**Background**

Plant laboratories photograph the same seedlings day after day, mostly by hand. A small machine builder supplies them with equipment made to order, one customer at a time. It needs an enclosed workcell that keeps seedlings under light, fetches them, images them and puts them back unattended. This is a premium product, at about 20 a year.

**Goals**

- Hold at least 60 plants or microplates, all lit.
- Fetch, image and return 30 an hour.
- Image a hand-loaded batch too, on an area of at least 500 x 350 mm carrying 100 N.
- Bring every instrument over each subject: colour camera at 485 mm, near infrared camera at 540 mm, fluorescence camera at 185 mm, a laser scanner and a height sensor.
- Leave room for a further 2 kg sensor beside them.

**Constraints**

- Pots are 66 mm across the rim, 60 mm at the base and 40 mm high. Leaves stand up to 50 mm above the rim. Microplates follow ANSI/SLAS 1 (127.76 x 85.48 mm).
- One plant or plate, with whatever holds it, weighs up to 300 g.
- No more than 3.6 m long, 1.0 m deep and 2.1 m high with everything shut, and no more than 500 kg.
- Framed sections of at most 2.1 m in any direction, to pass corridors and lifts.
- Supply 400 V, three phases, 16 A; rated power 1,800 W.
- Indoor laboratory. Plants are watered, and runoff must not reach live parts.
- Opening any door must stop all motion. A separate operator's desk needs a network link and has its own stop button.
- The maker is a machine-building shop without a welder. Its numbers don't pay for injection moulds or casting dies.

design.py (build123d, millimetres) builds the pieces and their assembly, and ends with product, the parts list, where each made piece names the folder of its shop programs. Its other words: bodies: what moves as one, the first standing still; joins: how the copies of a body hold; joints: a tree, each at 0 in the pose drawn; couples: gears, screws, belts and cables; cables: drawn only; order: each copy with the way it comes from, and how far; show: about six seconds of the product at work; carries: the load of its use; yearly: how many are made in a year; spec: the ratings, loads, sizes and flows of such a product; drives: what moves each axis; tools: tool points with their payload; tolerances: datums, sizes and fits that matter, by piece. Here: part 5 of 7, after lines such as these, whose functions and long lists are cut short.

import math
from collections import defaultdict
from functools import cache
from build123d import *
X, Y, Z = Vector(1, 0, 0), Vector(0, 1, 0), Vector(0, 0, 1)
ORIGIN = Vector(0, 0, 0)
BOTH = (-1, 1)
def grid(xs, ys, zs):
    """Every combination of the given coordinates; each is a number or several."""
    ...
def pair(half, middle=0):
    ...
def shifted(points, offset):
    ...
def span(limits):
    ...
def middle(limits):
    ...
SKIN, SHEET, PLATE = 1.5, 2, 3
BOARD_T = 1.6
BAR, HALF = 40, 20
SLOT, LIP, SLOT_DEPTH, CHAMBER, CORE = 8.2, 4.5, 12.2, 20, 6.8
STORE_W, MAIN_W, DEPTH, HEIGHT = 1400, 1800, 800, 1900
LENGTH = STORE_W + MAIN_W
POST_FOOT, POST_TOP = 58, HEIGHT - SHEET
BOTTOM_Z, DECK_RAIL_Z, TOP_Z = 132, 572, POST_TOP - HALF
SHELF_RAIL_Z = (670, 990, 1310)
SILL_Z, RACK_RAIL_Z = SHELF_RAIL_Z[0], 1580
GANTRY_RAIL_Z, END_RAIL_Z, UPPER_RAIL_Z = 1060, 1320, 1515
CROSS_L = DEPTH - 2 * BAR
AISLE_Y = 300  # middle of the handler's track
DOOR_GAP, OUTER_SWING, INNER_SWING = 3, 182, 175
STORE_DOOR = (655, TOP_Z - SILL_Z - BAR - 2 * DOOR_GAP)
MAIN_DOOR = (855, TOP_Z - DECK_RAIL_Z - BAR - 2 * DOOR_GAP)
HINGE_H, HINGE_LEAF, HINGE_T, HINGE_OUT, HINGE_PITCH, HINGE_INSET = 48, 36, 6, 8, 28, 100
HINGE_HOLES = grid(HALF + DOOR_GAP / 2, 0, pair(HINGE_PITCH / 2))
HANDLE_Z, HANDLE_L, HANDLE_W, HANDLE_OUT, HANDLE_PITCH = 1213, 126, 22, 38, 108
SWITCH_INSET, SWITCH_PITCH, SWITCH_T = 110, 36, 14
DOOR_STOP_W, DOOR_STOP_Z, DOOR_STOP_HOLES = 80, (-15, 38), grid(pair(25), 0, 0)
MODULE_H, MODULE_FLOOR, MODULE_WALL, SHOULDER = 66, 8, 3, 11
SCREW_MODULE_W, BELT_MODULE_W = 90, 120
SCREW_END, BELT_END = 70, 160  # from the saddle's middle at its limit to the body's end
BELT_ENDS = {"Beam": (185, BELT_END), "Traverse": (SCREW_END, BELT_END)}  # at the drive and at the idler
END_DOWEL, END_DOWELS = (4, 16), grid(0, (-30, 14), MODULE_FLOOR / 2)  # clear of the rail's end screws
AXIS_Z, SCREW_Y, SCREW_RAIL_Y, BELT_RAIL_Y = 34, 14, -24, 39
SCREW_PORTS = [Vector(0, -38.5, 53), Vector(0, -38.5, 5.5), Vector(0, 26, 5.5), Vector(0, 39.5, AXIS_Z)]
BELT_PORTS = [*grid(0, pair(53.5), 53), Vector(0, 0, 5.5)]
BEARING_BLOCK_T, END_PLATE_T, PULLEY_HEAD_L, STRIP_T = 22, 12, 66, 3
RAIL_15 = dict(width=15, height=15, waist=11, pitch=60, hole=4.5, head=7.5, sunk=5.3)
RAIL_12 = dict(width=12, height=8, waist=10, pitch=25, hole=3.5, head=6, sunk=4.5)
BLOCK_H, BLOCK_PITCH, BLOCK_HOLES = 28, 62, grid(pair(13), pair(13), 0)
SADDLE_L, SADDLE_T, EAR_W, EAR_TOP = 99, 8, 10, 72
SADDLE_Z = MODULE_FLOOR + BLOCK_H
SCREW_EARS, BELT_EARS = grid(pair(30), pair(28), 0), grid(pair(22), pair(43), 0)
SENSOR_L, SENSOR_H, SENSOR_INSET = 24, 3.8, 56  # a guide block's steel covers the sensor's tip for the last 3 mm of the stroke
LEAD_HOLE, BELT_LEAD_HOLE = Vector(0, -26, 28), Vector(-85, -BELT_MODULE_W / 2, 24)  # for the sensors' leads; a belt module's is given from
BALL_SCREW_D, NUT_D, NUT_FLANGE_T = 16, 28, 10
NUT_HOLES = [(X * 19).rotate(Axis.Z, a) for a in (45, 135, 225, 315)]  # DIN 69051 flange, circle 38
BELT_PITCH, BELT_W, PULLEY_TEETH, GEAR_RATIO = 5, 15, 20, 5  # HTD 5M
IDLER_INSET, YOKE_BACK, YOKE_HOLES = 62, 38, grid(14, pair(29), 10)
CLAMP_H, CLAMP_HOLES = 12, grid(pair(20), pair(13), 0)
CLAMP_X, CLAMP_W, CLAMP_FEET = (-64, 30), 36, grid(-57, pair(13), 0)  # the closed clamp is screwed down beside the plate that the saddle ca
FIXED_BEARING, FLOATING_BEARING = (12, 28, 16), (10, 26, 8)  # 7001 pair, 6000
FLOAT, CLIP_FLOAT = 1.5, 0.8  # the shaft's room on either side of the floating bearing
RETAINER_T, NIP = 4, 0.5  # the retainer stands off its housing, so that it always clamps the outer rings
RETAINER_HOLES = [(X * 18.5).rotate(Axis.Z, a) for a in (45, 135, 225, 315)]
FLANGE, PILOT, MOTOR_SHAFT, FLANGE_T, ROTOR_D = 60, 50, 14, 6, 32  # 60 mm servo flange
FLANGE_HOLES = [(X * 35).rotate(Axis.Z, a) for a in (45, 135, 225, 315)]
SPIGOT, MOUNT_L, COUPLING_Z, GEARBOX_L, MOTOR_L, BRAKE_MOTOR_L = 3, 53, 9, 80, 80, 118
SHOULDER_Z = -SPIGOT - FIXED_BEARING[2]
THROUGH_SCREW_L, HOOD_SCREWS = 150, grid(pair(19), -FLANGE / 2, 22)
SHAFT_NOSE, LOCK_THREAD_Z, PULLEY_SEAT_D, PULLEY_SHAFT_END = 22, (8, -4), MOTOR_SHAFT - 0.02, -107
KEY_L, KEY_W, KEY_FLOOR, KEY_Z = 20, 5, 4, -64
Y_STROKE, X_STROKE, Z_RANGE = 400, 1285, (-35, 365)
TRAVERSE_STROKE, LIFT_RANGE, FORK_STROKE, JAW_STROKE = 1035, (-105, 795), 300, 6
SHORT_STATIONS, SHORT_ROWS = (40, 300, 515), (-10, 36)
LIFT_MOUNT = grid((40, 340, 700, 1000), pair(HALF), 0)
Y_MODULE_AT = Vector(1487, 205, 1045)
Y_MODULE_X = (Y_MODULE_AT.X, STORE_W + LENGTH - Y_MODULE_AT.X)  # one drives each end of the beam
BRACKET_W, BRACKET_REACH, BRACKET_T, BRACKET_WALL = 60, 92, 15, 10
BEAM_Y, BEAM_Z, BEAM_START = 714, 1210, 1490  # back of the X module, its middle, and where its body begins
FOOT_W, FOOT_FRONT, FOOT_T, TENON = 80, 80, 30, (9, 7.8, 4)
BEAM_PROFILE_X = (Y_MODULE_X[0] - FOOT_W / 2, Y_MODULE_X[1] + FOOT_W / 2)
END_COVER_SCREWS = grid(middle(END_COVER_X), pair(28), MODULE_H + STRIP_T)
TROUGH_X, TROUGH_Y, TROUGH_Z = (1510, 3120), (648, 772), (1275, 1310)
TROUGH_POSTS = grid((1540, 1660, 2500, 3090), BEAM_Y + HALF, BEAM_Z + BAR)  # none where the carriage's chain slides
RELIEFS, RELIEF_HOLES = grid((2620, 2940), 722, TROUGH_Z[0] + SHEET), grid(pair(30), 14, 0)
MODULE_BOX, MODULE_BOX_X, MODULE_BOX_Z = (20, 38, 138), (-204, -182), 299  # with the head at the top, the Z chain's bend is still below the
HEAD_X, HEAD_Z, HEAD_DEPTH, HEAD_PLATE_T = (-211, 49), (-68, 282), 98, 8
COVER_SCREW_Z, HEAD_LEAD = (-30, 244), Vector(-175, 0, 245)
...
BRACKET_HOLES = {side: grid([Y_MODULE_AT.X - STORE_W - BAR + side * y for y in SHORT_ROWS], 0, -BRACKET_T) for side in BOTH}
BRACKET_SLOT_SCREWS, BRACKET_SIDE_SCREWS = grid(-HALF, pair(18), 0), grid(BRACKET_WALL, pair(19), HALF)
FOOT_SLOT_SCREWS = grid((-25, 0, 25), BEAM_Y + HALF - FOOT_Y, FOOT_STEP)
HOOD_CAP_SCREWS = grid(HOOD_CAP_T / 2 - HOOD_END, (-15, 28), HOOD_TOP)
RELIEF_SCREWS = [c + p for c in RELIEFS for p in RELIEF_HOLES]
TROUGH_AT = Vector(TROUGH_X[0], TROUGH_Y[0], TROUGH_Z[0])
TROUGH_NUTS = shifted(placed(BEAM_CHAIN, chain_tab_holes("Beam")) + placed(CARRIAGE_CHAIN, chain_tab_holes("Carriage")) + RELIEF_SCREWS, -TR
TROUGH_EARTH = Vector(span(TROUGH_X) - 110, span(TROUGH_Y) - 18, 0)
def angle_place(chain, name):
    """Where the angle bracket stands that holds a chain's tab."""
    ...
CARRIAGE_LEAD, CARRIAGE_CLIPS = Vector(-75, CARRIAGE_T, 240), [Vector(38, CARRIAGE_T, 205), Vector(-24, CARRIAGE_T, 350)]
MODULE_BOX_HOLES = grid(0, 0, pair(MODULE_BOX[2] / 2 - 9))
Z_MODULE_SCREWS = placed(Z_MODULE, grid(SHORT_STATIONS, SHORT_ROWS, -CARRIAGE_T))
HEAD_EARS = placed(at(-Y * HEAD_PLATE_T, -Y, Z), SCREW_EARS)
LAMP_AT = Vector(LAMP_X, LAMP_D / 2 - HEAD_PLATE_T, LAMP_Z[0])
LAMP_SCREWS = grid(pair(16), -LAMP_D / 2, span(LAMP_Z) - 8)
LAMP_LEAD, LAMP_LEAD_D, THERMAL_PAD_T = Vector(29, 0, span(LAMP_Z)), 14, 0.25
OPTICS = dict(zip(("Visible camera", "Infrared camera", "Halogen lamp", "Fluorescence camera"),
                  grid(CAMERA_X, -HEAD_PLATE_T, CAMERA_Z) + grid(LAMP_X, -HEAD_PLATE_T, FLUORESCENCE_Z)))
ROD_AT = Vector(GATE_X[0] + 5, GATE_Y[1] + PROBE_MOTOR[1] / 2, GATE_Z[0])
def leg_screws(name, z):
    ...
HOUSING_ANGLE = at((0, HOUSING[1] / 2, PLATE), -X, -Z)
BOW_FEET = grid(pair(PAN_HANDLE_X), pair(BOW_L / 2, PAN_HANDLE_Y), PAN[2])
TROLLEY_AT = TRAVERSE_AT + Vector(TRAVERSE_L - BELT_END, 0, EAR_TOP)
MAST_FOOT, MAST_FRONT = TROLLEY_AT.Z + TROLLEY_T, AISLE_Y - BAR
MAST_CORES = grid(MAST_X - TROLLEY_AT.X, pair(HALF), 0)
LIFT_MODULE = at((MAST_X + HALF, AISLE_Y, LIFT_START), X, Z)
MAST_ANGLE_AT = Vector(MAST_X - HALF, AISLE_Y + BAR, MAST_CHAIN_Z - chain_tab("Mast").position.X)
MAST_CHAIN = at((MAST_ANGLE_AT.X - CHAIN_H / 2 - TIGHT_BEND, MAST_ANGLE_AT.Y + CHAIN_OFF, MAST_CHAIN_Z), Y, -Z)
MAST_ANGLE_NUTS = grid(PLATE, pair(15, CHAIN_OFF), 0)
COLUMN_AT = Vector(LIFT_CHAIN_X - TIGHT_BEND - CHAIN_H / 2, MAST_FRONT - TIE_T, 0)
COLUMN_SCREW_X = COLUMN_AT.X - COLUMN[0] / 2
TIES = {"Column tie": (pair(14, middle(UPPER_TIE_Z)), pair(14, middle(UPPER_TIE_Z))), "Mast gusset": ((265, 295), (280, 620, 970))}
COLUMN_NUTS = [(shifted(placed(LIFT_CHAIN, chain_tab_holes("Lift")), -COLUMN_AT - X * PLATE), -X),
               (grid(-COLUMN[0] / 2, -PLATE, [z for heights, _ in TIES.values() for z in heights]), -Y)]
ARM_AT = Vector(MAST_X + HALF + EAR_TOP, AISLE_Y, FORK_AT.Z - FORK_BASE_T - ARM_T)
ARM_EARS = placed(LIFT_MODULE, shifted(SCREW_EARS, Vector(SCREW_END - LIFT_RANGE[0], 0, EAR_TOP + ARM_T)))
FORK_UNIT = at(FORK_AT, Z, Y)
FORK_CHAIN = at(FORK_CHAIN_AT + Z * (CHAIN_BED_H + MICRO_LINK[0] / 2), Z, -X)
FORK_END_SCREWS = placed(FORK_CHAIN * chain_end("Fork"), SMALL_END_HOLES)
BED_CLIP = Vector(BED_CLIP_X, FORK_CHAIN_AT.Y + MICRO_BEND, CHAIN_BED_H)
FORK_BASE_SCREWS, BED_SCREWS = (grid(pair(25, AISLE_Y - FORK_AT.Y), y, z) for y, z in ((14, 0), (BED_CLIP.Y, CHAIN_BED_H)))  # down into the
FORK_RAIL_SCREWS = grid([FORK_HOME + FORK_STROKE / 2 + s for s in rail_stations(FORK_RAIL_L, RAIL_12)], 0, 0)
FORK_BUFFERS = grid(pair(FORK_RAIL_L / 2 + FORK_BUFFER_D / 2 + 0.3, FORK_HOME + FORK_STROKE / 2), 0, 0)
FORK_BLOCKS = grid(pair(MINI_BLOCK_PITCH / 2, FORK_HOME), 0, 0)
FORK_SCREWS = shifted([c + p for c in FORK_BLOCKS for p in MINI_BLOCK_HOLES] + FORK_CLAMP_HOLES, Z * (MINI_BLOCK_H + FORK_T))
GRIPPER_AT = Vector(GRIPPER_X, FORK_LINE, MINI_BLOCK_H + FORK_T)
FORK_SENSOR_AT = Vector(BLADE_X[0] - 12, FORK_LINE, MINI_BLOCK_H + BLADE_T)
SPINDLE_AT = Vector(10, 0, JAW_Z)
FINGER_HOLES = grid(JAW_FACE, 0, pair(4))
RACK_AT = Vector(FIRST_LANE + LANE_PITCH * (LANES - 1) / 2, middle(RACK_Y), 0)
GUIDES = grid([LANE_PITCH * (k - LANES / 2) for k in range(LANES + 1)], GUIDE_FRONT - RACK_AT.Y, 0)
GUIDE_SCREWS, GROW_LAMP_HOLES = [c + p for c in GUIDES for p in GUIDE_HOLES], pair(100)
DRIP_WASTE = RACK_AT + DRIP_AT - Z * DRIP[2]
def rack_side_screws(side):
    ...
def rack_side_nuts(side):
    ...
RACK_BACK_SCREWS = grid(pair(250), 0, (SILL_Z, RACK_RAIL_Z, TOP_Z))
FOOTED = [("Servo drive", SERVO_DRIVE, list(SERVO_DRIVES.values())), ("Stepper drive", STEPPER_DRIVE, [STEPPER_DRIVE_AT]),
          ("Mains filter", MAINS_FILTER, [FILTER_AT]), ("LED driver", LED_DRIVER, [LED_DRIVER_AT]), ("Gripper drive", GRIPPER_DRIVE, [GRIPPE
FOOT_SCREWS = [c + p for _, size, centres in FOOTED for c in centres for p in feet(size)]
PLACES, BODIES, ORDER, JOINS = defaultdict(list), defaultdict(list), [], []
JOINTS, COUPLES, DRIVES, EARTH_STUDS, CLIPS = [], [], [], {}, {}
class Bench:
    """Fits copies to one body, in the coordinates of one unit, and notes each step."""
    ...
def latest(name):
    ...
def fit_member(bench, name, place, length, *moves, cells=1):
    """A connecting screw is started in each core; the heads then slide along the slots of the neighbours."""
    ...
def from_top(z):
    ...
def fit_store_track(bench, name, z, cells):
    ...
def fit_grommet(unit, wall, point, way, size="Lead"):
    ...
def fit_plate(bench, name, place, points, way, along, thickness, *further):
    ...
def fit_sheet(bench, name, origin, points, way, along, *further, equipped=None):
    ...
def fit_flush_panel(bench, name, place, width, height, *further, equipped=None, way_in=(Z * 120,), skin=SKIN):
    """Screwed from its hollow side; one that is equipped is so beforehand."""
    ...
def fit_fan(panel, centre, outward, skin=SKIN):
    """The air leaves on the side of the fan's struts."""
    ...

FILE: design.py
def fit_store_walls(bench):
    rear, end, outside = bench.aside(), bench.aside(), Z * SKIN
    rear.put("Store rear wall", Y * DEPTH)
    fit_fan(rear.on(place=at(STORE_FAN_AT, Y)), ORIGIN, outward=True)
    inlet = rear.on(place=at(STORE_INLET_AT, Y))
    inlet.put("Fan grille", outside, Z * 40)
    inlet.screws("Cap", 4, 12, shifted(FAN_HOLES, outside + Z * 5), Z)
    inlet.put_all("Fan nut", [at(p, -Z) for p in FAN_HOLES], -Z * 10)
    fit_sheet(bench, "Store rear wall", Y * DEPTH, REAR_WALL_SCREWS, Y, X, equipped=rear)

    end.put("Store end wall", ORIGIN)
    isolator = end.on(place=at(ISOLATOR_AT, -X))
    isolator.put("Mains switch", ORIGIN, -Z * 60)
    isolator.put("Isolator grip", outside, Z * 40)
    isolator.screws("Button", 4, 16, shifted(ISOLATOR_HOLES, outside + Z * 5), Z)
    for name, lock, point in (("Cable gland", "Gland nut", GLAND_AT), ("Emergency stop", "Panel nut", STOP_BUTTON_AT)):
        end.put(name, at(point - X * SKIN, -X), -X * 70)
        end.put(lock, at(point, X), X * 80)
    fit_sheet(bench, "Store end wall", ORIGIN, END_WALL_SCREWS, -X, Y, equipped=end)


def fit_panels(bench):
    for name, limits in zip(("Base", "Deck", "Middle", "Narrow", "Top"), END_OPENINGS):
        fit_flush_panel(bench, name + " end panel", at((LENGTH, DEPTH / 2, middle(limits)), -X), CROSS_L, span(limits),
                        Z * 60, X * (DEPTH if name == "Base" else -DEPTH))
    fit_store_walls(bench)
    rear = bench.on(place=at(Y * DEPTH))
    rear.slot_nuts(5, REAR_POST_SCREWS, Y, Z)
    fit_sheet(rear, "Main rear panel", ORIGIN, REAR_RAIL_SCREWS, Y, X)
    rear.earthing_screws(REAR_POST_SCREWS, Y)
    top = bench.on(place=at(Z * POST_TOP))
    top.slot_nuts(5, ROOF_SCREWS, Z, X)
    top.put("Store roof", ORIGIN, Z * 30)
    top.put("Main roof", ORIGIN, Z * 30)
    top.put_all("Roof screw", [p + Z * SHEET for p in ROOF_SCREWS if p not in ROOF_EARTHS], Z * 20)
    top.earthing_screws(ROOF_EARTHS, Z, skin=SHEET)


def fit_door(bench, body, bay, size, jamb, side):
    """The door reaches from the jamb toward side."""
    (width, height), top = size, TOP_Z - HALF - DOOR_GAP
    centre = Vector(jamb + side * (DOOR_GAP + width / 2), HALF, top - height / 2)
    free_edge = centre.X + side * width / 2
    door, glazed = bench.aside(body), bench.aside(body)
    door.put_all(f"{bay} door stile", grid(pair(width / 2 - HALF, centre.X), HALF, top - height))
    fit_member(door, f"{bay} door member", at((centre.X - width / 2 + BAR, HALF, top - height + HALF), X), width - 2 * BAR, -Z * 50)
    glazed.put(f"{bay} door window", at(centre, Y))
    glazed.put(f"{bay} glazing strip", at(centre, Y), in_place="wound")  # pushed on round the edge from a roll
    door.bring(glazed, body + " glazing", Z * height)
    fit_member(door, f"{bay} door member", at((centre.X - width / 2 + BAR, HALF, top - HALF), X), width - 2 * BAR, Z * 50)
    grip = Vector(free_edge - side * HALF, 0, HANDLE_Z)
    points = grid(grip.X, 0, pair(HANDLE_PITCH / 2, HANDLE_Z))
    door.slot_nuts(5, points, -Y, Z)
    door.put("Door handle", at(grip, -Y, Z), -Y * 20)
    door.slot_screws("Cap", 5, points, -Y, HINGE_T)
    catch = []
    for unit, name, z, thickness, *further in ((door, "Door magnet", top - HALF, HINGE_T), (bench, "Door switch", TOP_Z, SWITCH_T, -Z * 60, -Y * 200)):
        fit_plate(unit, name, at((free_edge - side * SWITCH_INSET, BAR, z)), grid(pair(SWITCH_PITCH / 2), 0, 0), Y, X, thickness, *further)
        catch.append(latest(name))
    bench.bring(door, body, -Y * 80)
    pins = grid(jamb + side * DOOR_GAP / 2, -HINGE_OUT, (top - height + HINGE_INSET, centre.Z, top - HINGE_INSET))
    rows = [(unit, [pin + Vector(way * p.X, HINGE_OUT, p.Z) for pin in pins for p in HINGE_HOLES]) for unit, way in ((bench, -side), (bench.on(body), side))]
    for unit, points in rows:
        unit.slot_nuts(5, points, -Y, Z)
    for place in (at(pin, Z * side, X * side) for pin in pins):
        bench.step(bench.place("Hinge frame leaf", place) + door.place("Hinge door leaf", place), -Y * 20)
    for unit, points in rows:
        unit.slot_screws("Countersunk", 5, points, -Y, HINGE_T)
    JOINTS.append({"name": body, "type": "hinge", "on": "frame", "moves": body, "at": list(pins[1]), "axis": [0, 0, -side],
                   "range": [0, OUTER_SWING if jamb in (BAR, LENGTH - BAR) else INNER_SWING], "holds_by": catch})


def fit_doors(bench):
    for x, z, way in ((STORE_W / 2, SILL_Z, 1), (STORE_W / 2, TOP_Z, -1), (STORE_W + MAIN_W / 2, TOP_Z, -1)):
        fit_plate(bench, "Door stop", at((x, BAR, z), Z * way, X * way), DOOR_STOP_HOLES, Y, X, PLATE, Z * 60, -Y * 200)
    for bay, size, start, width in (("Store", STORE_DOOR, 0, STORE_W), ("Main", MAIN_DOOR, STORE_W, MAIN_W)):
        fit_door(bench, f"left {bay.lower()} door", bay, size, start + BAR, 1)
        fit_door(bench, f"right {bay.lower()} door", bay, size, start + width - BAR, -1)


def fit_clip(unit, label, point, way, along):
    CLIPS[label] = unit.put("Cable clip", at(point, way, along), way * 30)
    unit.screws("Button", 5, 10, [point + way * SHEET], way)


def fit_lead_clips(unit, places):
    unit.put_all("Lead clip", places, Z * 20)
    unit.screws("Button", 3, 8, [place.position + Z * SHEET for place in places], Z)


def fit_guides(unit, size, length, ends, rails, sensor_y, **_):
    body = unit.put(f"{size} module body", ORIGIN)
    unit.put_all(f"{size} guide rail", grid(mid_stroke(length, ends), rails, MODULE_FLOOR), Z * MODULE_H)
    unit.screws("Cap", 4, 16, rail_screws(length, ends, rails, MODULE_FLOOR + RAIL_15["height"] - RAIL_15["sunk"]), Z)
    unit.put_all("Limit sensor", sensor_points(length, ends, sensor_y), Z * MODULE_H)
    unit.screws("Countersunk", 3, 10, shifted(sensor_points(length, ends, sensor_y), Z * SENSOR_H), Z)
    return body


def fit_saddle(saddle, name, rails):
    copy = saddle.put(name, ORIGIN)
    saddle.put_all("Guide block", [at(p, Z, X * side) for side in BOTH for p in grid(side * BLOCK_PITCH / 2, rails, MODULE_FLOOR)], -Z * 30)
    saddle.screws("Cap", 4, 12, block_screws(rails, SADDLE_Z + SADDLE_T), Z)
    return copy


def fit_bearings(fixed, turning, shaft, far, far_housing):
    """A clamped pair at the drive end, and at the other a bearing in which the shaft floats; then motor mount and coupling."""
    for name, z, way in (("Fixed", SHOULDER_Z, Z), ("Floating", far - FLOAT - FLOATING_BEARING[2], -Z)):
        fixed.step(turning.place(f"{name} bearing inner ring", Z * z) + fixed.place(f"{name} bearing outer ring", Z * z), way * 50)
    JOINS.append([latest("Floating bearing outer ring"), latest(far_housing), "press"])
    JOINS.append([turning.put("Circlip", Z * (clip_groove(far) - 1), -Z * 20), shaft, "snap"])
    turning.put("Bearing lock nut", -Z * SPIGOT, Z * 30)
    fixed.put("Bearing retainer", ORIGIN, Z * 30)
    fixed.screws("Button", 3, 12, shifted(RETAINER_HOLES, Z * (NIP + RETAINER_T)), Z)
    fixed.put("Motor mount", ORIGIN, Z * 30)
    coupling = turning.put("Shaft coupling", Z * COUPLING_Z, Z * 50)
    JOINS.append([coupling, shaft, "clamp"])
    return coupling


def fit_servo(fixed, turning, motor, z, plugs, hub):
    place = at(Z * z, -Z, plugs)
    by = fixed.step(fixed.place(f"{motor} servo motor", place) + turning.place(f"{motor} servo rotor", place), Z * 40)
    heads = shifted(FLANGE_HOLES, Z * (z + FLANGE_T))
    if z == MOUNT_L:
        fixed.screws("Cap", 5, 70, heads, Z)
    else:
        fixed.put_all("Motor through screw", heads, Z * (THROUGH_SCREW_L + 2))
    JOINS.append([hub, by[1], "clamp"])
    return by


CLEARED_BY = {"lift": {"traverse": -400}, "gantry x": {"gantry z": 130}}  # the fork leaves the hatch first, and the probe rises over a seedling on the stage


def spindle(bench, name, point=ORIGIN, axis=Z):
    JOINTS.append({"name": name, "type": "hinge", "on": bench.body, "moves": name, "at": bench.point(point), "axis": bench.way(axis)})
    return bench.on(name)


def slide(bench, name, moves, point, axis, limits):
    JOINTS.append({"name": name, "type": "slide", "on": bench.body, "moves": moves, "at": bench.point(point), "axis": bench.way(axis), "range": list(limits),
                   "after": CLEARED_BY.get(name, {})})


def fit_strip(unit, size, width, length, *moves):
    unit.put(f"{size} cover strip", ORIGIN, *moves)
    unit.screws("Countersunk", 3, 8, strip_screws(width, strip_stations(length), MODULE_H + STRIP_T), Z)


def fit_screw_module(unit, joint, moves, size, screw, motor, lead, torque, speed, limits, sense, twin=False):
    """sense is 1 where the joint counts away from the motor. A twin runs in step with the joint's first module, and takes half of its thrust."""
    length, place = span(limits) + 2 * SCREW_END, SCREW_END + (-limits[0] if sense > 0 else limits[1])
    label = joint + " twin" if twin else joint
    if not twin:
        slide(unit, joint, moves, (place, SCREW_RAIL_Y, SADDLE_Z), X * sense, limits)
    fixed = unit.on(place=SCREW_DRIVE)
    turning = spindle(fixed, label + " screw", Z * SHOULDER_Z)
    body = fit_guides(unit, size, length, **SCREW_BODY)
    saddle = unit.aside(moves, at(X * place))
    fit_saddle(saddle, "Screw saddle", SCREW_RAIL_Y)
    shaft, ball_nut = saddle.step(turning.place(f"{screw} ball screw", ORIGIN) + saddle.place(f"{screw} ball nut", NUT_PLACE), -X * length)
    saddle.screws("Button", 5, 20, shifted(placed(NUT_PLACE, NUT_HOLES), -X * NUT_FLANGE_T), -X)
    unit.bring(saddle, label + " saddle", -X * (length + 20))
    for name, x, way, thickness, screw_length in (("Bearing housing", 0, -X, BEARING_BLOCK_T, 35), ("Screw end plate", length, X, END_PLATE_T, 20)):
        dowels = [at(p + X * x - way * END_DOWEL[1] / 2, way) for p in END_DOWELS]
        JOINS.extend([copy, body, "press"] for copy in unit.put_all("End dowel", dowels, way * 20))
        end = unit.aside(place=at(X * x))
        end.put(name, ORIGIN)
        end.put("Rubber buffer", at(SCREW_BUFFER, -way), -way * 12)
        unit.bring(end, f"{label} {name.lower()}", way * 60)
        unit.screws("Cap", 4, screw_length, shifted(SCREW_PORTS, X * x + way * (thickness - 5)), way)
    fit_grommet(unit, latest("Bearing housing"), LEAD_HOLE - X * BEARING_BLOCK_T, -X)
    coupling = fit_bearings(fixed, turning, shaft, screw_far_end(length), "Screw end plate")
    by = fit_servo(fixed, turning, motor, MOUNT_L, -X, coupling)
    fit_strip(unit, size, SCREW_MODULE_W, length, Z * 20)
    COUPLES.append({"follows": turning.body, "drive": joint, "ratio": sense * 360 / lead, "between": [shaft, ball_nut], "unit": True})
    if not twin:  # peak is the drive's torque limit, twice the rated torque
        force = round(0.9 * torque * 2000 * math.pi / lead - 5, -1)
        DRIVES.append({"joint": joint, "by": by, "rated": force, "peak": 2 * force, "speed": speed, "brake": motor == "Braked"})


def fit_belt_module(bench, place, joint, moves, size, motor, stroke, force, speed, plugs, *way_in):
    """Built on the bench and screwed to a wide profile; the saddle stands at the far limit."""
    length, unit = stroke + sum(BELT_ENDS[size]), bench.aside(place=place)
    idler = Vector(length - IDLER_INSET, 0, AXIS_Z)
    slide(unit, joint, moves, (length - BELT_END, 0, SADDLE_Z), X, (-stroke, 0))
    fixed = unit.on(place=BELT_DRIVE)
    turning, rotor = spindle(fixed, joint + " pulley", Z * SHOULDER_Z), spindle(fixed, joint + " rotor", Z * (MOUNT_L + GEARBOX_L))
    idling = spindle(unit, joint + " idler", idler, Y)
    fit_grommet(unit, fit_guides(unit, size, length, **BELT_BODY[size]), BELT_LEAD_HOLE + X * length, -Y)

    saddle = unit.aside(moves, at(X * (length - BELT_END)))
    fit_saddle(saddle, "Belt saddle", pair(BELT_RAIL_Y))
    clamp = saddle.put("Belt clamp", Z * (SADDLE_Z + SADDLE_T), Z * 40)
    for screw_length, points in ((10, CLAMP_HOLES), (20, CLAMP_FEET)):
        saddle.screws("Cap", 4, screw_length, shifted(points, Z * (SADDLE_Z + SADDLE_T + CLAMP_H)), Z)
    unit.bring(saddle, joint + " saddle", X * (BELT_END + BLOCK_PITCH))

    yoke, foot = unit.aside(), Vector(idler.X, 0, MODULE_FLOOR)
    holder = yoke.put("Idler yoke", foot)
    wheel, race = yoke.step(idling.place("Idler pulley", at(idler, Y)) + yoke.place("Idler inner race", at(idler - Y * 11.3, Y)), Z * 40)
    JOINS.append([yoke.put("Idler pin", at(idler - Y * 20, Y), Y * 45), holder, "press"])
    unit.bring(yoke, joint + " yoke", Z * MODULE_H)
    unit.screws("Cap", 5, 16, shifted(YOKE_HOLES, foot), Z)

    for name, x, way, reach, screw_length in (("Pulley housing", 0, -X, PULLEY_HEAD_L - 5, 80), ("Belt end plate", length, X, END_PLATE_T - 5, 20)):
        end, room = unit.aside(place=at(X * x)), BELT_ENDS[size][x > 0]
        end.put(name, ORIGIN)
        if room > SCREW_END:
            end.put("Long buffer standoff" if room > BELT_END else "Buffer standoff", at(BELT_BUFFER, -way), -way * 12)
        end.put("Rubber buffer", at(BELT_BUFFER - way * (room - SCREW_END), -way), -way * 12)
        unit.bring(end, f"{joint} {name.lower()}", way * room)
        unit.screws("Cap", 4, screw_length, shifted(BELT_PORTS, X * x + way * reach), way)
    unit.screws("Cap", 6, 40, [Vector(length + END_PLATE_T - 6, 0, AXIS_Z)], X)  # draws the belt tight

    hub = -Z * BELT_MODULE_W / 2
    pulley, keyed = turning.put("Drive pulley", hub, -Y * MODULE_H), turning.aside()
    shaft = keyed.put("Pulley shaft", ORIGIN)
    keyed.put("Parallel key", Z * KEY_Z, X * 10)
    fixed.bring(keyed, joint + " shaft", -Z * 150)
    turning.screws("Set", 4, 5, [hub + PULLEY_SET_SCREW], -Y)
    belt = fixed.put(f"{size} belt", hub, in_place="threaded")
    coupling = fit_bearings(fixed, turning, shaft, PULLEY_SHAFT_END, "Pulley housing")
    box = at(Z * MOUNT_L, -Z)
    _, output, sun = fixed.step(fixed.place("Gearbox case", box) + turning.place("Gearbox output shaft", box) + rotor.place("Gearbox clamp hub", box), Z * 40)
    JOINS.append([coupling, output, "clamp"])
    by = fit_servo(fixed, rotor, motor, MOUNT_L + GEARBOX_L, plugs, sun)

    mounted = bench.on(place=place)
    mounted.slot_nuts(5, belt_body_screws(length), Z, X)
    bench.bring(unit, joint + " module", *way_in)
    mounted.slot_screws("Button", 5, belt_body_screws(length), Z, MODULE_FLOOR)
    way = [(place.inverse() * Location(place.position + m)).position for m in way_in]
    fit_strip(mounted, size, BELT_MODULE_W, length, *way)
    JOINS.append([mounted.put("Service plug", service_hole(length), *way), latest(f"{size} cover strip"), "snap"])
    COUPLES.extend([{"follows": turning.body, "drive": joint, "ratio": 360 / (PULLEY_TEETH * BELT_PITCH), "between": [pulley, clamp], "belt": belt},
                    {"follows": idling.body, "drive": turning.body, "between": [wheel, pulley], "belt": belt},
                    {"follows": rotor.body, "drive": turning.body, "ratio": GEAR_RATIO, "between": [sun, output], "unit": True}])
    DRIVES.append({"joint": joint, "by": by, "rated": force, "peak": 2 * force, "speed": speed, "brake": False})  # limited to what the belt bears


FROM_FRONT = -Y * (DEPTH + 50)


def fit_chain(bench, name, place, *moves, further=()):
    bench.put(f"{name} cable chain", place, *moves)
    wall = CHAINS[name]["link"][3]
    bench.on(place=place * chain_tab(name)).screws("Button", 4, wall + 6, shifted(end_holes(name), Z * wall), Z, *further)


def fit_chain_end(bench, name, chain, *moves, further=()):
    """The bracket goes on its arm, and the arm on the moving body."""
    place, unit, heads = chain * chain_end(name), bench.aside(), ARM_FEET[name][1]
    unit.put(f"{name} chain arm", place.position)
    bracket = unit.on(place=place)
    bracket.put("Small chain end" if name in TAB_SIDE else "Large chain end", ORIGIN, -Z * 60)
    bracket.screws("Button", 4, 10 if name in TAB_SIDE else 8, shifted(end_holes(name), Z * PLATE), Z)
    if name == "Deck":
        bench.slot_nuts(5, arm_screws(name, chain), heads, X)
    bench.bring(unit, name.lower() + " chain end", *moves)
    bench.screws("Button", *((5, 12) if name == "Deck" else (4, 10)), shifted(arm_screws(name, chain), heads * PLATE), heads, *further)


def fit_angle(bench, place, nut_side=X):
    unit, angle = bench.on(place=place), bench.aside(place=place)
    angle.clinch(angle.put("Angle bracket", ORIGIN), 4, shifted(ANGLE_NUTS, (X + nut_side) * PLATE / 2), nut_side)
    unit.bring(angle, latest("Angle bracket").lower() + " with nuts", -Y * 20)
    unit.screws("Button", 5, 10, shifted(CHAIN_BRACKET_HOLES, -Y * PLATE), -Y)


def fit_drain(bench, point, wall, way, *further):
    """A waste through the wall under the point, and a pipe that leads off along way."""
    waste, corner = bench.put("Waste", point, Z * WASTE_DROP), point - Z * WASTE_DROP
    bench.put("Panel nut", at(point - Z * wall, -Z), -Z * WASTE_DROP, *further)
    elbow = bench.put("Drain elbow", at(corner, Z, way), -Z * 30, *further)
    pipe = bench.put("Drain pipe", at(corner + way * ELBOW_SOCKET[0], way), way * (PIPE_L + 10), *further)
    JOINS.extend([[elbow, waste, "press"], [pipe, elbow, "press"]])


def fit_drip_tray(bench):
    tray = bench.aside()
    tray.put("Drip tray", at(RACK_AT + DRIP_AT, -Z, -X))
    fit_drain(tray, DRIP_WASTE, DRIP_WALL, Y)
    bench.bring(tray, "drip tray with drain", -Z * 5, Y * DEPTH)
    bench.screws("Button", 5, 10, shifted(DRIP_SCREWS[-1] + DRIP_SCREWS[1], RACK_AT + DRIP_AT - Z * DRIP_WALL), -Z, Y * DEPTH)

def fit_deck(bench):
    deck = bench.aside()
    plate = deck.put("Deck", ORIGIN)
    JOINS.extend([copy, plate, "press"] for copy in deck.put_all("Deck grommet", GROMMETS, Z * 30))
    deck.put_all("Tray wall", TRAY_WALLS, Z * 30)
    deck.put_all("Stage screw", [at(p, -Z) for p in TRAY_WALL_SCREWS], -Z * 25)
    deck.put_all("Tray standoff", shifted(PAN_PINS, PAN_AT - Z * TRAY_RISE), Z * 30)
    deck.put_all("Tray pin", shifted(PAN_PINS, PAN_AT), Z * 30)
    JOINS.append([deck.put("Deck rim", Z * DECK_Z, Z * 30), plate, "glue"])
    fit_chain(deck, "Deck", DECK_CHAIN, Z * 30)
    for centre in HOUSING_AT:
        tower = bench.aside(place=at(centre))
        tube = tower.put("Upright housing", ORIGIN)
        tower.clinch(tube, 5, shifted(placed(HOUSING_ANGLE, CHAIN_BRACKET_HOLES), -Y * PLATE), -Y)
        fit_angle(tower, HOUSING_ANGLE, -X)
        fit_grommet(tower, tube, HOUSING_LEAD, Y)
        tower.put("Light sensor", at(LIGHT_SENSOR_AT, X), X * 20)
        tower.put("Sensor nut", at(LIGHT_SENSOR_AT - X * PLATE, -X), -X * 12, -Z * 60)
        JOINS.append([tower.put("Housing cap", Z * HOUSING[2], Z * 20), tube, "press"])
        deck.bring(tower, tube.lower() + " complete", Z * 350)
        deck.put_all("Housing screw", [at(p + centre - Z * (PLATE + DECK_T), -Z) for p in placed(HOUSING_ANGLE, ANGLE_NUTS)], -Z * 20)
    stage, top = deck.on(place=at(STAGE_AT)), Z * (STAGE_H + STAGE_T)
    for name in STAGE_LEGS:
        stage.put(name, ORIGIN, Z * 30)
        stage.put_all("Stage screw", [at(p, -Z) for p in leg_screws(name, -DECK_T)], -Z * 25)
    stage.put("Stage top", Z * STAGE_H, Z * 30)
    stage.screws("Countersunk", 4, 16, [p for name in STAGE_LEGS for p in leg_screws(name, top.Z)], Z)
    top += STAGE_SEAT
    stage.put_all("Stage ledge", [at(top, Z, X * side) for side in BOTH], Z * 30)
    stage.screws("Countersunk", 3, 16, [p * side + top + Z * LEDGE_H for side in BOTH for p in LEDGE_HOLES], Z)
    stage.put("Carrier sensor", at(top, Z, Y), Z * 30)
    stage.screws("Countersunk", 3, 8, [top + Z * SENSOR_H], Z)
    bench.slot_nuts(5, DECK_SCREWS, Z, Y)
    bench.bring(deck, "deck", X * BAR, Z * 10, X * MAIN_W)
    bench.put_all("Deck screw", shifted(DECK_SCREWS, Z * DECK_T), Z * 25)
    fit_drain(bench, DECK_WASTE, DECK_T - WASTE_FLANGE[1], -X, -Z * 7, Y * DEPTH)
    EARTH_STUDS["deck"] = bench.put("Earth stud", at(DECK_EARTH, -Z), -Z * 80, Y * DEPTH)


def fit_tray(bench):
    tray = bench.aside(place=at(PAN_AT))
    pan = tray.put("Tray pan", ORIGIN)
    tray.put("Slotted tray", TRAY_AT, Z * 30)
    tray.put_all("Tray strip", shifted(TRAY_STRIPS, TRAY_AT), Z * 30)
    tray.screws("Countersunk", 4, 16, shifted(TRAY_STRIP_SCREWS, TRAY_AT + Z * TRAY_STRIP[2]), Z)
    tray.put_all("Tray handle", grid(pair(PAN_HANDLE_X), PAN_HANDLE_Y, PAN[2]), Z * 30)
    tray.screws("Button", 4, 8, shifted(BOW_FEET + shifted(TRAY_SCREWS, TRAY_AT), -Z * SHEET), -Z)
    bench.bring(tray, "tray", Z * 40, FROM_FRONT)
    JOINS.extend([pan, f"Tray wall-{k}", "rests"] for k in (1, 2))


def fit_gantry_side(bench, unit, label, face, inward):
    """Two brackets go under the unit, and then under the wide side member."""
    places = [at((face, Y_MODULE_AT.Y + s, GANTRY_RAIL_Z - BAR), Z, inward) for s in SHORT_STATIONS[::2]]
    below = Bench(steps=unit.steps)
    below.put_all("Gantry bracket", places, -Z * 30)
    below.screws("Cap", 5, 30, [p + Z * 17 for place in places for p in placed(place, BRACKET_HOLES[-inward.X])], -Z)
    points = [p for place in places for p in placed(place, BRACKET_SLOT_SCREWS)]
    sides = [p - inward * BRACKET_WALL for place in places for p in placed(place, BRACKET_SIDE_SCREWS)]
    bench.slot_nuts(6, points, -Z, Y)
    bench.slot_nuts(5, sides, inward, Y, inward * 150, FROM_FRONT)
    bench.bring(unit, label, inward * 50, FROM_FRONT)
    bench.slot_screws("Cap", 6, points, -Z, BRACKET_T)
    bench.slot_screws("Cap", 5, sides, inward, BRACKET_WALL, inward * 130, FROM_FRONT)


def fit_y_axis(bench):
    for side, x, face, inward in zip(("left", "right"), Y_MODULE_X, (STORE_W + BAR, LENGTH - BAR), (X, -X)):
        module = bench.aside(place=at((x, Y_MODULE_AT.Y, Y_MODULE_AT.Z), Z, Y))
        fit_screw_module(module, "gantry y", "beam", "Short", "Y", "Gantry", lead=10, torque=1.27, speed=400, limits=(-Y_STROKE, 0), sense=1, twin=side == "right")
        module.put("Y motor hood", ORIGIN, Z * 80)
        module.put("Hood end cap", ORIGIN, -X * 20)
        module.screws("Button", 3, 8, shifted(placed(SCREW_DRIVE, HOOD_SCREWS) + HOOD_CAP_SCREWS, Z * SKIN), Z)
        fit_gantry_side(bench, module, f"{side} y module", face, inward)


def fit_beam(bench):
    beam, feet = bench.on("beam"), grid(Y_MODULE_X, FOOT_Y, FOOT_Z)
    unit, points = beam.aside(), [c + p for c in feet for p in FOOT_SLOT_SCREWS]
    unit.put("Beam profile", at((BEAM_PROFILE_X[0], BEAM_Y + HALF, BEAM_Z), X, Z))
    unit.slot_nuts(6, points, -Z, X)
    unit.put_all("Beam foot", feet, -Z * 20)
    unit.slot_screws("Cap", 6, points, -Z, 25)
    beam.bring(unit, "beam with feet", Z * 20, FROM_FRONT)
    beam.screws("Cap", 5, 30, [p for c in feet for p in placed(at(c + Z * (FOOT_T - 9), Z, Y), SCREW_EARS)], Z)
    fit_chain_end(beam, "Deck", DECK_CHAIN, Y * 120)

    place = at((BEAM_START, BEAM_Y, BEAM_Z), -Y)
    fit_belt_module(beam, place, "gantry x", "carriage", "Beam", "Gantry", X_STROKE, 130, 400, Y, -Y * 150, X * 17, from_top(GANTRY_RAIL_Z))
    hood = beam.on(place=place * BELT_DRIVE)
    hood.put("X motor hood", ORIGIN, -Y * 100, X * 50, FROM_FRONT)
    hood.screws("Button", 3, 8, shifted(HOOD_SCREWS, -Y * SKIN), -Y)
    cover = beam.on(place=place)
    cover.put("Beam end cover", ORIGIN, Z * DEPTH)
    cover.screws("Button", 3, 6, shifted(END_COVER_SCREWS, Z * SKIN), Z)
    beam.slot_nuts(5, TROUGH_POSTS, Z, X)
    beam.put_all("Trough spacer", TROUGH_POSTS, from_top(BEAM_Z))
    trough = beam.aside(place=at(TROUGH_AT))
    sheet = trough.put("Cable trough", ORIGIN)
    trough.clinch(sheet, 4, TROUGH_NUTS, -Z)
    trough.clinch(sheet, 5, [TROUGH_EARTH], -Z)
    EARTH_STUDS["trough"] = trough.put("Earth stud", TROUGH_EARTH + Z * SHEET, Z * 50)
    beam.bring(trough, "trough with nuts", Z * 30, -Y * 30, from_top(BEAM_Z))
    beam.slot_screws("Cap", 5, TROUGH_POSTS, Z, TROUGH_Z[0] + SHEET - BEAM_Z - BAR)
    fit_chain(beam, "Beam", BEAM_CHAIN, from_top(BEAM_Z))
    fit_chain(beam, "Carriage", CARRIAGE_CHAIN, Z * 50, FROM_FRONT, further=[Z * 60, Y * DEPTH])
    beam.put_all("Strain relief", RELIEFS, from_top(BEAM_Z))
    beam.screws("Button", 4, 8, shifted(RELIEF_SCREWS, Z * 4), Z)


def fit_z_axis(bench):
    carriage = bench.on("carriage")
    plate = carriage.aside()
    fit_grommet(plate, plate.put("Carriage plate", CARRIAGE_AT), CARRIAGE_AT + CARRIAGE_LEAD, Y, "Bundle")
    for label, point, along in zip(("lower", "upper"), CARRIAGE_CLIPS, (X, Z)):
        fit_clip(plate, label, CARRIAGE_AT + point, Y, along)
    fit_chain(plate, "Z", Z_CHAIN, -Y * 80)
    fit_angle(plate, angle_place(HEAD_CHAIN, "Head"))
    fit_chain(plate, "Head", HEAD_CHAIN, -Y * 80)
    for name, x in zip(("Sensor junction box", "Probe drive"), MODULE_BOX_X):
        centre = CARRIAGE_AT + Vector(x, 0, MODULE_BOX_Z)
        plate.put(name, centre, -Y * 80)
        plate.screws("Cap", 4, 12, shifted(MODULE_BOX_HOLES, centre - Y * 4), -Y)
    carriage.bring(plate, "carriage plate", FROM_FRONT)
    carriage.screws("Cap", 5, 16, placed(at(CARRIAGE_AT + Y * 6, -Y), BELT_EARS), -Y)
    module = carriage.aside(place=Z_MODULE)
    fit_screw_module(module, "gantry z", "head", "Short", "Z", "Braked", lead=5, torque=0.64, speed=200, limits=Z_RANGE, sense=-1)
    carriage.bring(module, "gantry z module", FROM_FRONT)
    carriage.screws("Cap", 5, 12, shifted(Z_MODULE_SCREWS, -Y * 7), Y, Y * 7, -X * 300, FROM_FRONT)
    fit_chain_end(carriage, "Carriage", CARRIAGE_CHAIN, Z * 20, Y * 200)


def fit_probe(head):
    holder = head.aside()
    probe, end = holder.on("probe"), ROD_AT - Z * ROD_L
    slide(holder, "probe", "probe", ROD_AT, Z, (0, PROBE_STROKE))
    holder.put("Probe holder", ORIGIN)
    by = holder.step(holder.place("Probe cylinder", ROD_AT) + probe.place("Probe rod", end), Y * 30)
    holder.screws("Button", 3, 12, shifted(PROBE_HOLES, ROD_AT - Y * span(GATE_Y)), -Y)
    probe.put("Probe sensor", end, -Z * 20)
    head.bring(holder, "probe with holder", -Y * 30)
    head.screws("Countersunk", 4, 20, shifted(GATE_POSTS, -Y * span(GATE_Y)), -Y)
    DRIVES.append({"joint": "probe", "by": by, "rated": 20, "peak": 20, "speed": 30, "brake": False})


def fit_head(bench):
    head = bench.on("head", at(HEAD_AT))
    unit, back = head.aside(), Y * SKIRT_T
    fit_grommet(unit, unit.put("Head plate", ORIGIN), HEAD_LEAD, Y, "Bundle")
    unit.put("Laser scanner", SCANNER_AT, Y * 30)
    unit.screws("Cap", 4, 16, shifted(SCANNER_HOLES, SCANNER_AT - Y * HEAD_PLATE_T), -Y)
    unit.put("Camera junction box", CAMERA_BOX_AT, -Y * 30)
    unit.screws("Cap", 4, 12, shifted(CAMERA_BOX_HOLES, CAMERA_BOX_AT - Y * 4), -Y)
    fit_chain_end(Bench(head.body, steps=unit.steps), "Z", Z_CHAIN, Y * 40)
    unit.put("Head bracket", ORIGIN, -Y * 20)
    unit.screws("Button", 4, 12, shifted(SKIRT_SCREWS, -back), -Y)
    for name, point in OPTICS.items():
        mount = unit.on(place=at(point, Z, -X if name == "Fluorescence camera" else X))
        mount.put("Camera spacer", ORIGIN, -Y * 100)
        mount.put(name, -Y * CAMERA_BLOCK_T, -Y * 100)
    unit.screws("Countersunk", 4, 30, [c + p for c in grid(CAMERA_X, 0, CAMERA_Z) for p in CAMERA_HOLES], Y)
    unit.screws("Countersunk", 4, 30, shifted(CAMERA_HOLES, OPTICS["Fluorescence camera"] - back), -Y)
    lamp, board = unit.aside(place=at(LAMP_AT)), at(Z * (LAMP_POCKET - THERMAL_PAD_T), -Z, -X)
    lamp.put("Lamp housing", ORIGIN)
    lamp.put("Thermal pad", Z * LAMP_POCKET, -Z * 50)
    lamp.put("LED array board", board, -Z * 50)
    lamp.screws("Button", 3, 8, placed(board, shifted(LED_BOARD_HOLES, Z * BOARD_T)), -Z)
    JOINS.append([lamp.put("Reflector", ORIGIN, -Z * 50), latest("Lamp housing"), "glue"])
    unit.bring(lamp, "lamp", -Z * 80)
    unit.screws("Countersunk", 4, 12, shifted(LAMP_SCREWS, LAMP_AT - back), -Y)
    unit.put_all("Holder post", [at(p, Y) for p in GATE_POSTS], -Y * 120)
    unit.screws("Cap", 4, 12, [Vector(p.X, -HEAD_PLATE_T, p.Z) for p in GATE_POSTS], Y)
    fit_probe(unit)
    head.bring(unit, "optics", FROM_FRONT)
    head.screws("Cap", 5, 16, HEAD_EARS, -Y)
    head.put("Head cover", ORIGIN, FROM_FRONT)
    for x, way in zip(HEAD_X, (-X, X)):
        head.screws("Button", 4, 8, shifted(grid(x, -HEAD_PLATE_T / 2, COVER_SCREW_Z), way * SKIN), way)


def fit_rack(bench):
    fit_sheet(bench, "Rack back", (RACK_AT.X, DEPTH - BAR, 0), RACK_BACK_SCREWS, -Y, X, from_top(RACK_Z[0]))
    rack, ends = bench.aside(place=at(RACK_AT)), panel_screws(span(RACK_Y))
    for side, sheet in zip(BOTH, rack.step(rack.place("Left rack side", ORIGIN) + rack.place("Right rack side", ORIGIN))):
        rack.clinch(sheet, 5, rack_side_nuts(side), X * side)
        rack.clinch(sheet, 5, shifted(DRIP_SCREWS[side], DRIP_AT + Z * PLATE), Z)
    for z in (*TIER_Z, RACK_TOP_Z):
        rack.put("Rack shelf" if z in TIER_Z else "Rack top", at(Z * z, -Z, -X), -Y * 300)
        for side in BOTH:
            rack.screws("Button", 5, 8, grid(side * (RACK_W / 2 - SHEET), ends, z - HALF), X * -side, -Z * 5, -Y * 400)
        if z in TIER_Z:
            rack.put_all("Lane guide", shifted(GUIDES, Z * z), -Y * 300)
            rack.put_all("Guide screw", shifted(GUIDE_SCREWS, Z * (z + GUIDE_LEDGE)), Z * 20)
            rack.put("Grow lamp", Z * (z + GROW_LAMP_Z), -Y * 300)
            for side in BOTH:
                rack.screws("Button", 4, 10, grid(side * (RACK_W / 2 + PLATE), GROW_LAMP_HOLES, z + GROW_LAMP_Z + GROW_LAMP_T / 2), X * side)
    points = shifted(rack_side_screws(-1) + rack_side_screws(1), RACK_AT)
    bench.slot_nuts(5, points, -Y, X)
    bench.bring(rack, "rack", -Y * 10, from_top(RACK_Z[0]))
    bench.slot_screws("Button", 5, points, -Y, PLATE)


def fit_plain_shelves(bench):
    for k, z in enumerate(SHELF_RAIL_Z):
        shelf = bench.on(place=at(Z * (z + HALF)))
        shelf.slot_nuts(5, SHELF_SCREWS[0], Z, Y)
        shelf.slot_nuts(5, SHELF_SCREWS[1], Z, X)
        shelf.put("Plain shelf", ORIGIN, Z * 20, -Y * 50, X * 50, FROM_FRONT)
        shelf.slot_screws("Button", 5, SHELF_SCREWS[0] + SHELF_SCREWS[1], Z, PLATE, X * 60, FROM_FRONT)
        if k == 1:
            shelf.screws("Set", 4, 20, [STAY_AT + Z * 11.5], Z)
        if k < 2:
            shelf.put("Shelf stay", STAY_AT + Z * PLATE, from_top(z))
    bench.screws("Button", 4, 10, [STAY_AT + Z * (SHELF_RAIL_Z[0] + HALF)], -Z, -Y * 100, from_top(SILL_Z))
    bench.screws("Button", 4, 10, [STAY_AT + Z * (SHELF_RAIL_Z[2] + HALF + PLATE)], Z)


def fit_mast(bench):
    fit_belt_module(bench, at(TRAVERSE_AT), "traverse", "trolley", "Traverse", "Traverse", TRAVERSE_STROKE, 130, 300, X, Z * 100, -X * (STORE_W + 50))
    trolley = bench.on("trolley")
    mast = trolley.aside()
    mast.put("Mast", at((MAST_X, AISLE_Y, MAST_FOOT), Z, Y))
    mast.put("Trolley plate", TROLLEY_AT, -Z * 20)
    mast.screws("Countersunk", 8, 30, shifted(MAST_CORES, TROLLEY_AT), -Z)
    fit_clip(mast, "trolley", TROLLEY_AT + TROLLEY_CLIP, Z, -Y)
    mast.put("Mast shoe", Vector(MAST_X, AISLE_Y, MAST_TOP), Z * 20)
    mast.screws("Countersunk", 8, 25, grid(MAST_X, pair(HALF, AISLE_Y), MAST_TOP + SHOE_T), Z)
    module = mast.aside(place=LIFT_MODULE)
    fit_screw_module(module, "lift", "lift arm", "Lift", "Lift", "Braked", lead=10, torque=0.64, speed=200, limits=LIFT_RANGE, sense=1)
    mast.bring(module, "lift module", X * 30)
    mast.screws("Cap", 4, 35, shifted(placed(LIFT_MODULE, LIFT_MOUNT), X * (SLOT_DEPTH - BAR)), -X)
    trolley.bring(mast, "mast", from_top(MAST_FOOT - HALF))
    trolley.screws("Cap", 5, 16, shifted(BELT_EARS, TROLLEY_AT + Z * 6), Z)
    fit_chain(bench, "Traverse", TRAVERSE_CHAIN, from_top(BOTTOM_Z))
    fit_chain_end(trolley, "Traverse", TRAVERSE_CHAIN, from_top(BOTTOM_Z))

    face = Vector(MAST_X, MAST_FRONT, 0)
    for name, (_, heights) in TIES.items():
        trolley.slot_nuts(5, shifted(grid(0, 0, heights), face), -Y, Z)
        trolley.put(name, face, -Y * 30, from_top(MAST_FOOT))
        trolley.slot_screws("Button", 5, shifted(grid(0, 0, heights), face), -Y, TIE_T, -Y * 30, from_top(MAST_FOOT))
    column = trolley.aside()
    channel = column.put("Chain column", COLUMN_AT)
    for points, way in COLUMN_NUTS:
        column.clinch(channel, 4, shifted(points, COLUMN_AT), way)
    column.put("Column cap", COLUMN_AT, Z * 20)
    column.screws("Countersunk", 3, 10, shifted(COLUMN_CAP_SCREWS, COLUMN_AT), X)
    fit_chain(column, "Lift", LIFT_CHAIN, X * 30)
    trolley.bring(column, "column with chain", Z * 20, -Y * 30, from_top(MAST_FOOT))
    trolley.screws("Button", 4, 10, grid(COLUMN_SCREW_X, MAST_FRONT, [z for heights, _ in TIES.values() for z in heights]), Y)
    bend = trolley.aside()
    bend.clinch(bend.put("Mast angle", MAST_ANGLE_AT), 4, shifted(MAST_ANGLE_NUTS, MAST_ANGLE_AT), X)
    fit_chain(bend, "Mast", MAST_CHAIN, Y * 80)
    trolley.slot_nuts(5, shifted(MAST_ANGLE_HOLES, MAST_ANGLE_AT), Y, Z)
    trolley.bring(bend, "upper chain", Y * 20, from_top(UPPER_RAIL_Z))
    trolley.slot_screws("Button", 5, shifted(MAST_ANGLE_HOLES, MAST_ANGLE_AT), Y, PLATE)
    fit_store_track(bench, "Store long member", TOP_Z, 1)


def fit_gripper(fork):
    unit = fork.on(place=at(GRIPPER_AT))
    sides = {"left jaw": at(Z * JAW_Z), "right jaw": at(Z * JAW_Z, -Z)}
    slide(unit, "grip", "left jaw", SPINDLE_AT + Y * middle(JAW_Y), -Y, (0, JAW_STROKE))
    slide(unit, "right jaw", "right jaw", SPINDLE_AT - Y * middle(JAW_Y), Y, (0, JAW_STROKE))
    turning = spindle(unit, "gripper spindle", SPINDLE_AT, Y)
    jaws = [unit.on(body).place("Gripper jaw", place)[0] for body, place in sides.items()]
    _, motor, screw, left, right = unit.step(unit.place("Gripper body", ORIGIN) + unit.place("Gripper motor", ORIGIN)
                                             + turning.place("Gripper spindle", ORIGIN) + jaws, Z * 30)
    unit.screws("Countersunk", 3, 16, shifted(GRIPPER_HOLES, -Z * FORK_T), -Z)
    for body, y in zip(sides, pair(-middle(JAW_Y))):
        jaw = unit.on(body, at((0, y, JAW_Z)))
        jaw.put("Gripper finger", ORIGIN, X * 150)
        jaw.screws("Button", 3, 8, shifted(FINGER_HOLES, X * 4), X)
    COUPLES.extend([{"follows": turning.body, "drive": "grip", "ratio": 360 / JAW_LEAD, "between": [screw, left], "unit": True},
                    {"follows": "right jaw", "drive": turning.body, "ratio": JAW_LEAD / 360, "between": [right, screw], "unit": True}])
    DRIVES.append({"joint": "grip", "by": [motor, screw], "rated": 30, "peak": 30, "speed": 30, "brake": False})


def fit_fork(bench):
    arm = bench.on("lift arm")
    unit = arm.aside(place=FORK_UNIT)
    wheel, idler = Vector(STEPPER_AT.X, STEPPER_AT.Y, FORK_BELT_Z), Vector(FORK_IDLER_X, STEPPER_AT.Y, FORK_BELT_Z)
    slide(unit, "reach", "fork", Vector(FORK_HOME, 0, MINI_BLOCK_H), X, (0, FORK_STROKE))
    fork, rotor, idling = unit.on("fork"), spindle(unit, "reach rotor", STEPPER_AT), spindle(unit, "reach idler", idler)
    unit.put("Fork base", ORIGIN)
    unit.put("Fork guide rail", X * (FORK_HOME + FORK_STROKE / 2), Z * 20)
    unit.screws("Cap", 3, 8, shifted(FORK_RAIL_SCREWS, Z * (RAIL_12["height"] - RAIL_12["sunk"])), Z)
    fork.put_all("Fork guide block", FORK_BLOCKS, -X * 100)
    unit.put_all("Fork buffer", FORK_BUFFERS, Z * 20)
    unit.put("Limit sensor", HOME_SENSOR_AT, Z * 20)
    unit.screws("Countersunk", 3, 10, [HOME_SENSOR_AT + Z * SENSOR_H], Z)
    far, _ = unit.step(idling.place("Fork idler pulley", idler) + unit.place("Fork idler race", idler - Z * FORK_BELT_Z), Z * 20)
    unit.screws("Button", 5, 25, [idler + Z * 5], Z)
    unit.put("Idler nut", at(idler - Z * (FORK_BELT_Z + FORK_BASE_T), -Z), -Z * 10)

    drive, feet = unit.aside(), shifted(STEPPER_HOLES, wheel - Z * FORK_BELT_Z)
    by = drive.step(drive.place("Fork stepper motor", STEPPER_AT) + rotor.place("Fork stepper rotor", STEPPER_AT))
    pulley = drive.on(rotor.body).put("Fork pulley", wheel, -Z * 25)
    drive.on(rotor.body).screws("Set", 3, 5, [wheel + Vector(0, 7, 8)], Y)
    unit.put_all("Stepper spacer", feet, Z * 30)
    unit.bring(drive, "fork drive", Z * 40)
    unit.screws("Countersunk", 3, 35, shifted(feet, -Z * FORK_BASE_T), -Z)

    blade = fork.aside()
    blade.put("Fork", ORIGIN)
    clamp = blade.put("Fork belt clamp", ORIGIN, -Z * 20)
    blade.screws("Cap", 3, 8, shifted(FORK_SCREWS[-2:], -Z * 3), Z)
    blade.screws("Cap", 8, 12, [HOME_TARGET_AT + Z * MINI_BLOCK_H], -Z)
    blade.put("Fork sensor", FORK_SENSOR_AT, Z * 20)
    blade.screws("Countersunk", 3, 8, [FORK_SENSOR_AT + Z * SENSOR_H], Z)
    blade.put("Micro chain end", FORK_CHAIN * chain_end("Fork"), Z * 20)
    blade.screws("Button", 4, 16, shifted(FORK_END_SCREWS, -Z * FORK_T), -Z)
    fit_lead_clips(blade, [at(p + Z * (MINI_BLOCK_H + FORK_T), Z, way) for p, way in FORK_CLIPS])
    fit_gripper(blade)
    fork.bring(blade, "fork with gripper", Z * 100)
    fork.screws("Cap", 3, 8, shifted(FORK_SCREWS[:-2], -Z * 3), Z)
    belt = unit.put("Fork belt", wheel, in_place="threaded")

    by_hatch = (Z * 100, X * 400, FROM_FRONT)
    arm.put("Lift arm", ARM_AT, X * 8, *by_hatch)
    arm.screws("Cap", 5, 20, ARM_EARS, X, *by_hatch)
    fit_chain_end(arm, "Lift", LIFT_CHAIN, X * 80, *by_hatch, further=by_hatch)
    arm.bring(unit, "fork unit", X * 8, *by_hatch)
    arm.screws("Countersunk", 5, 16, placed(FORK_UNIT, FORK_BASE_SCREWS), Z, *by_hatch)
    bed = arm.aside(place=FORK_UNIT)
    bed.put("Chain bed", ORIGIN)
    fit_lead_clips(bed, [at(BED_CLIP)])
    arm.bring(bed, "chain bed with clip", *by_hatch)
    arm.screws("Countersunk", 5, 50, placed(FORK_UNIT, BED_SCREWS), Z, *by_hatch)
    fit_chain(arm, "Fork", FORK_UNIT * FORK_CHAIN, *by_hatch, further=[Z * 100, Y * 400, X * DEPTH])
    COUPLES.extend([{"follows": rotor.body, "drive": "reach", "ratio": 360 / (PULLEY_TEETH * GT2["pitch"]), "between": [pulley, clamp], "belt": belt},
                    {"follows": idling.body, "drive": rotor.body, "between": [far, pulley], "belt": belt}])
    DRIVES.append({"joint": "reach", "by": by, "rated": 20, "peak": 26, "speed": 150, "brake": False})


def fit_carrier_row(bench, deeper):
    way_in = (Z * 8, -Y * (390 + deeper), Z * 200, -Y * 300)
    seats = [(tier, lane) for tier in range(len(TIER_Z)) for lane in range(FILLED_LANES)]
    points = [Vector(FIRST_LANE + LANE_PITCH * lane, CARRIER_Y + deeper, TIER_Z[tier] + GUIDE_LEDGE) for tier, lane in seats]
    carriers = bench.put_all("Carrier", points, *way_in)
    pots = bench.put_all("Pot", shifted(points, Z * (CARRIER[2] - NEST_DEPTH)), *way_in)
    plants = bench.put_all("Seedling", shifted(points, Z * (CARRIER[2] - NEST_DEPTH + POT_H - 3)), Z * 8, -Y * (95 + deeper), -X * 50, -Y * 295, *way_in[2:])
    for (tier, lane), carrier, pot, plant in zip(seats, carriers, pots, plants):
        JOINS.extend([carrier, f"Lane guide-{tier * (LANES + 1) + lane + k}", "rests"] for k in (1, 2))
        JOINS.extend([[pot, carrier, "rests"], [plant, pot, "rests"]])  # the seedling is rooted in its pot


def fit_carriers(bench):
    for deeper in (PLACE_L + LUG, 0):  # the rear places are filled first
        fit_carrier_row(bench, deeper)

VENT, SERVICE = (at((middle(limits), DEPTH - BAR, middle(END_OPENINGS[0])), Y) for limits in (VENT_X, SERVICE_X))


def fit_controls(bench):
    plate = bench.aside(place=at(CONTROL_AT, Z, -X))
    plate.put("Control plate", ORIGIN)
    rail = plate.put("DIN rail", Y * DIN_Y, Z * 20)
    plate.put("Wire duct", Y * DUCT_Y, Z * 20)
    for name, _, centres in FOOTED:
        plate.put_all(name, centres, Z * 160)
    plate.screws("Button", 4, 8, shifted(STRIP_SCREWS, Y * DIN_Y + Z) + shifted(shifted(STRIP_SCREWS, Y * DUCT_Y) + FOOT_SCREWS, Z * 2), Z)
    plate.put("Power supply", SUPPLY_AT, Z * 160)
    plate.screws("Button", 4, 10, shifted(SUPPLY_HOLES, SUPPLY_AT - Z * CONTROL_T), -Z)
    for x, name in sorted((x, name) for name, (_, xs) in ON_RAIL.items() for x in xs):
        JOINS.append([plate.put(name, Vector(x, DIN_Y, 0), X * (DIN_L - x)), rail, "clamp"])
    busbar = plate.put("Busbar", BUSBAR_AT, Z * 160)
    JOINS.extend([busbar, f"Branch breaker-{k + 1}", "clamp"] for k in range(len(SERVO_DRIVES)))
    EARTH_STUDS["plate"] = plate.put("Earth stud", EARTH_AT, Z * 160)
    plate.put_all("Board standoff", shifted(INTERFACE_HOLES, INTERFACE_AT), Z * 160)
    plate.put("Interface board", INTERFACE_AT + Z * STANDOFF_H, Z * 160)
    plate.screws("Button", 3, 6, shifted(INTERFACE_HOLES, INTERFACE_AT + Z * (STANDOFF_H + BOARD_T)), Z)
    points = shifted(CONTROL_SCREWS, CONTROL_AT)
    bench.slot_nuts(5, points, Z, Y)
    bench.bring(plate, "controls", Z * 10, X * 100, Y * DEPTH)
    bench.slot_screws("Button", 5, points, Z, CONTROL_T, X * 100, Z * 180, Y * DEPTH)
    for bay, point in zip(("main", "store"), FRAME_EARTHS):
        bench.slot_nuts(5, [point], Z, Y, -X * 60, Y * DEPTH)
        EARTH_STUDS[bay] = bench.put("Earth stud", point, Z * 20, -X * 60, Y * DEPTH)


def fit_service_panels(bench):
    vent, panel, outside = bench.aside(place=VENT), bench.aside(place=SERVICE), Z * SHEET
    vent.put("Vent panel", ORIGIN)
    fit_fan(vent, ORIGIN, outward=False)
    panel.clinch(panel.put("Service panel", ORIGIN), 5, [PANEL_EARTH + outside], Z)
    EARTH_STUDS["panel"] = panel.put("Earth stud", at(PANEL_EARTH, -Z), -Z * 20)
    fit_fan(panel, OUTLET_AT, outward=True, skin=SHEET)
    for name, point in SOCKETS.items():
        panel.put(name, point + outside, Z * 70)
        panel.put("Panel nut", at(point, -Z), -Z * 60)
    fit_flush_panel(bench, "Vent panel", VENT, span(VENT_X), BASE_OPENING, Z * BAR, equipped=vent)
    fit_flush_panel(bench, "Service panel", SERVICE, span(SERVICE_X), BASE_OPENING, Z * BAR, equipped=panel, skin=SHEET)


# ---- Cables. A route is a list of points; a body's name stands before the points that it carries.

CABLES = []
BUNDLE = [Vector(a - 1, b - 1, (a + b + 2) % 3 - 1) * 6.5 for a in range(3) for b in range(3)]  # nine places side by side, whichever way they run
POWER, SIGNAL, LEAD, FEED, CORE_6 = 6, 4.5, 2, 9, 5  # diameters; a feed has 4 x 2.5 mm2, and the last is one core of 6 mm2
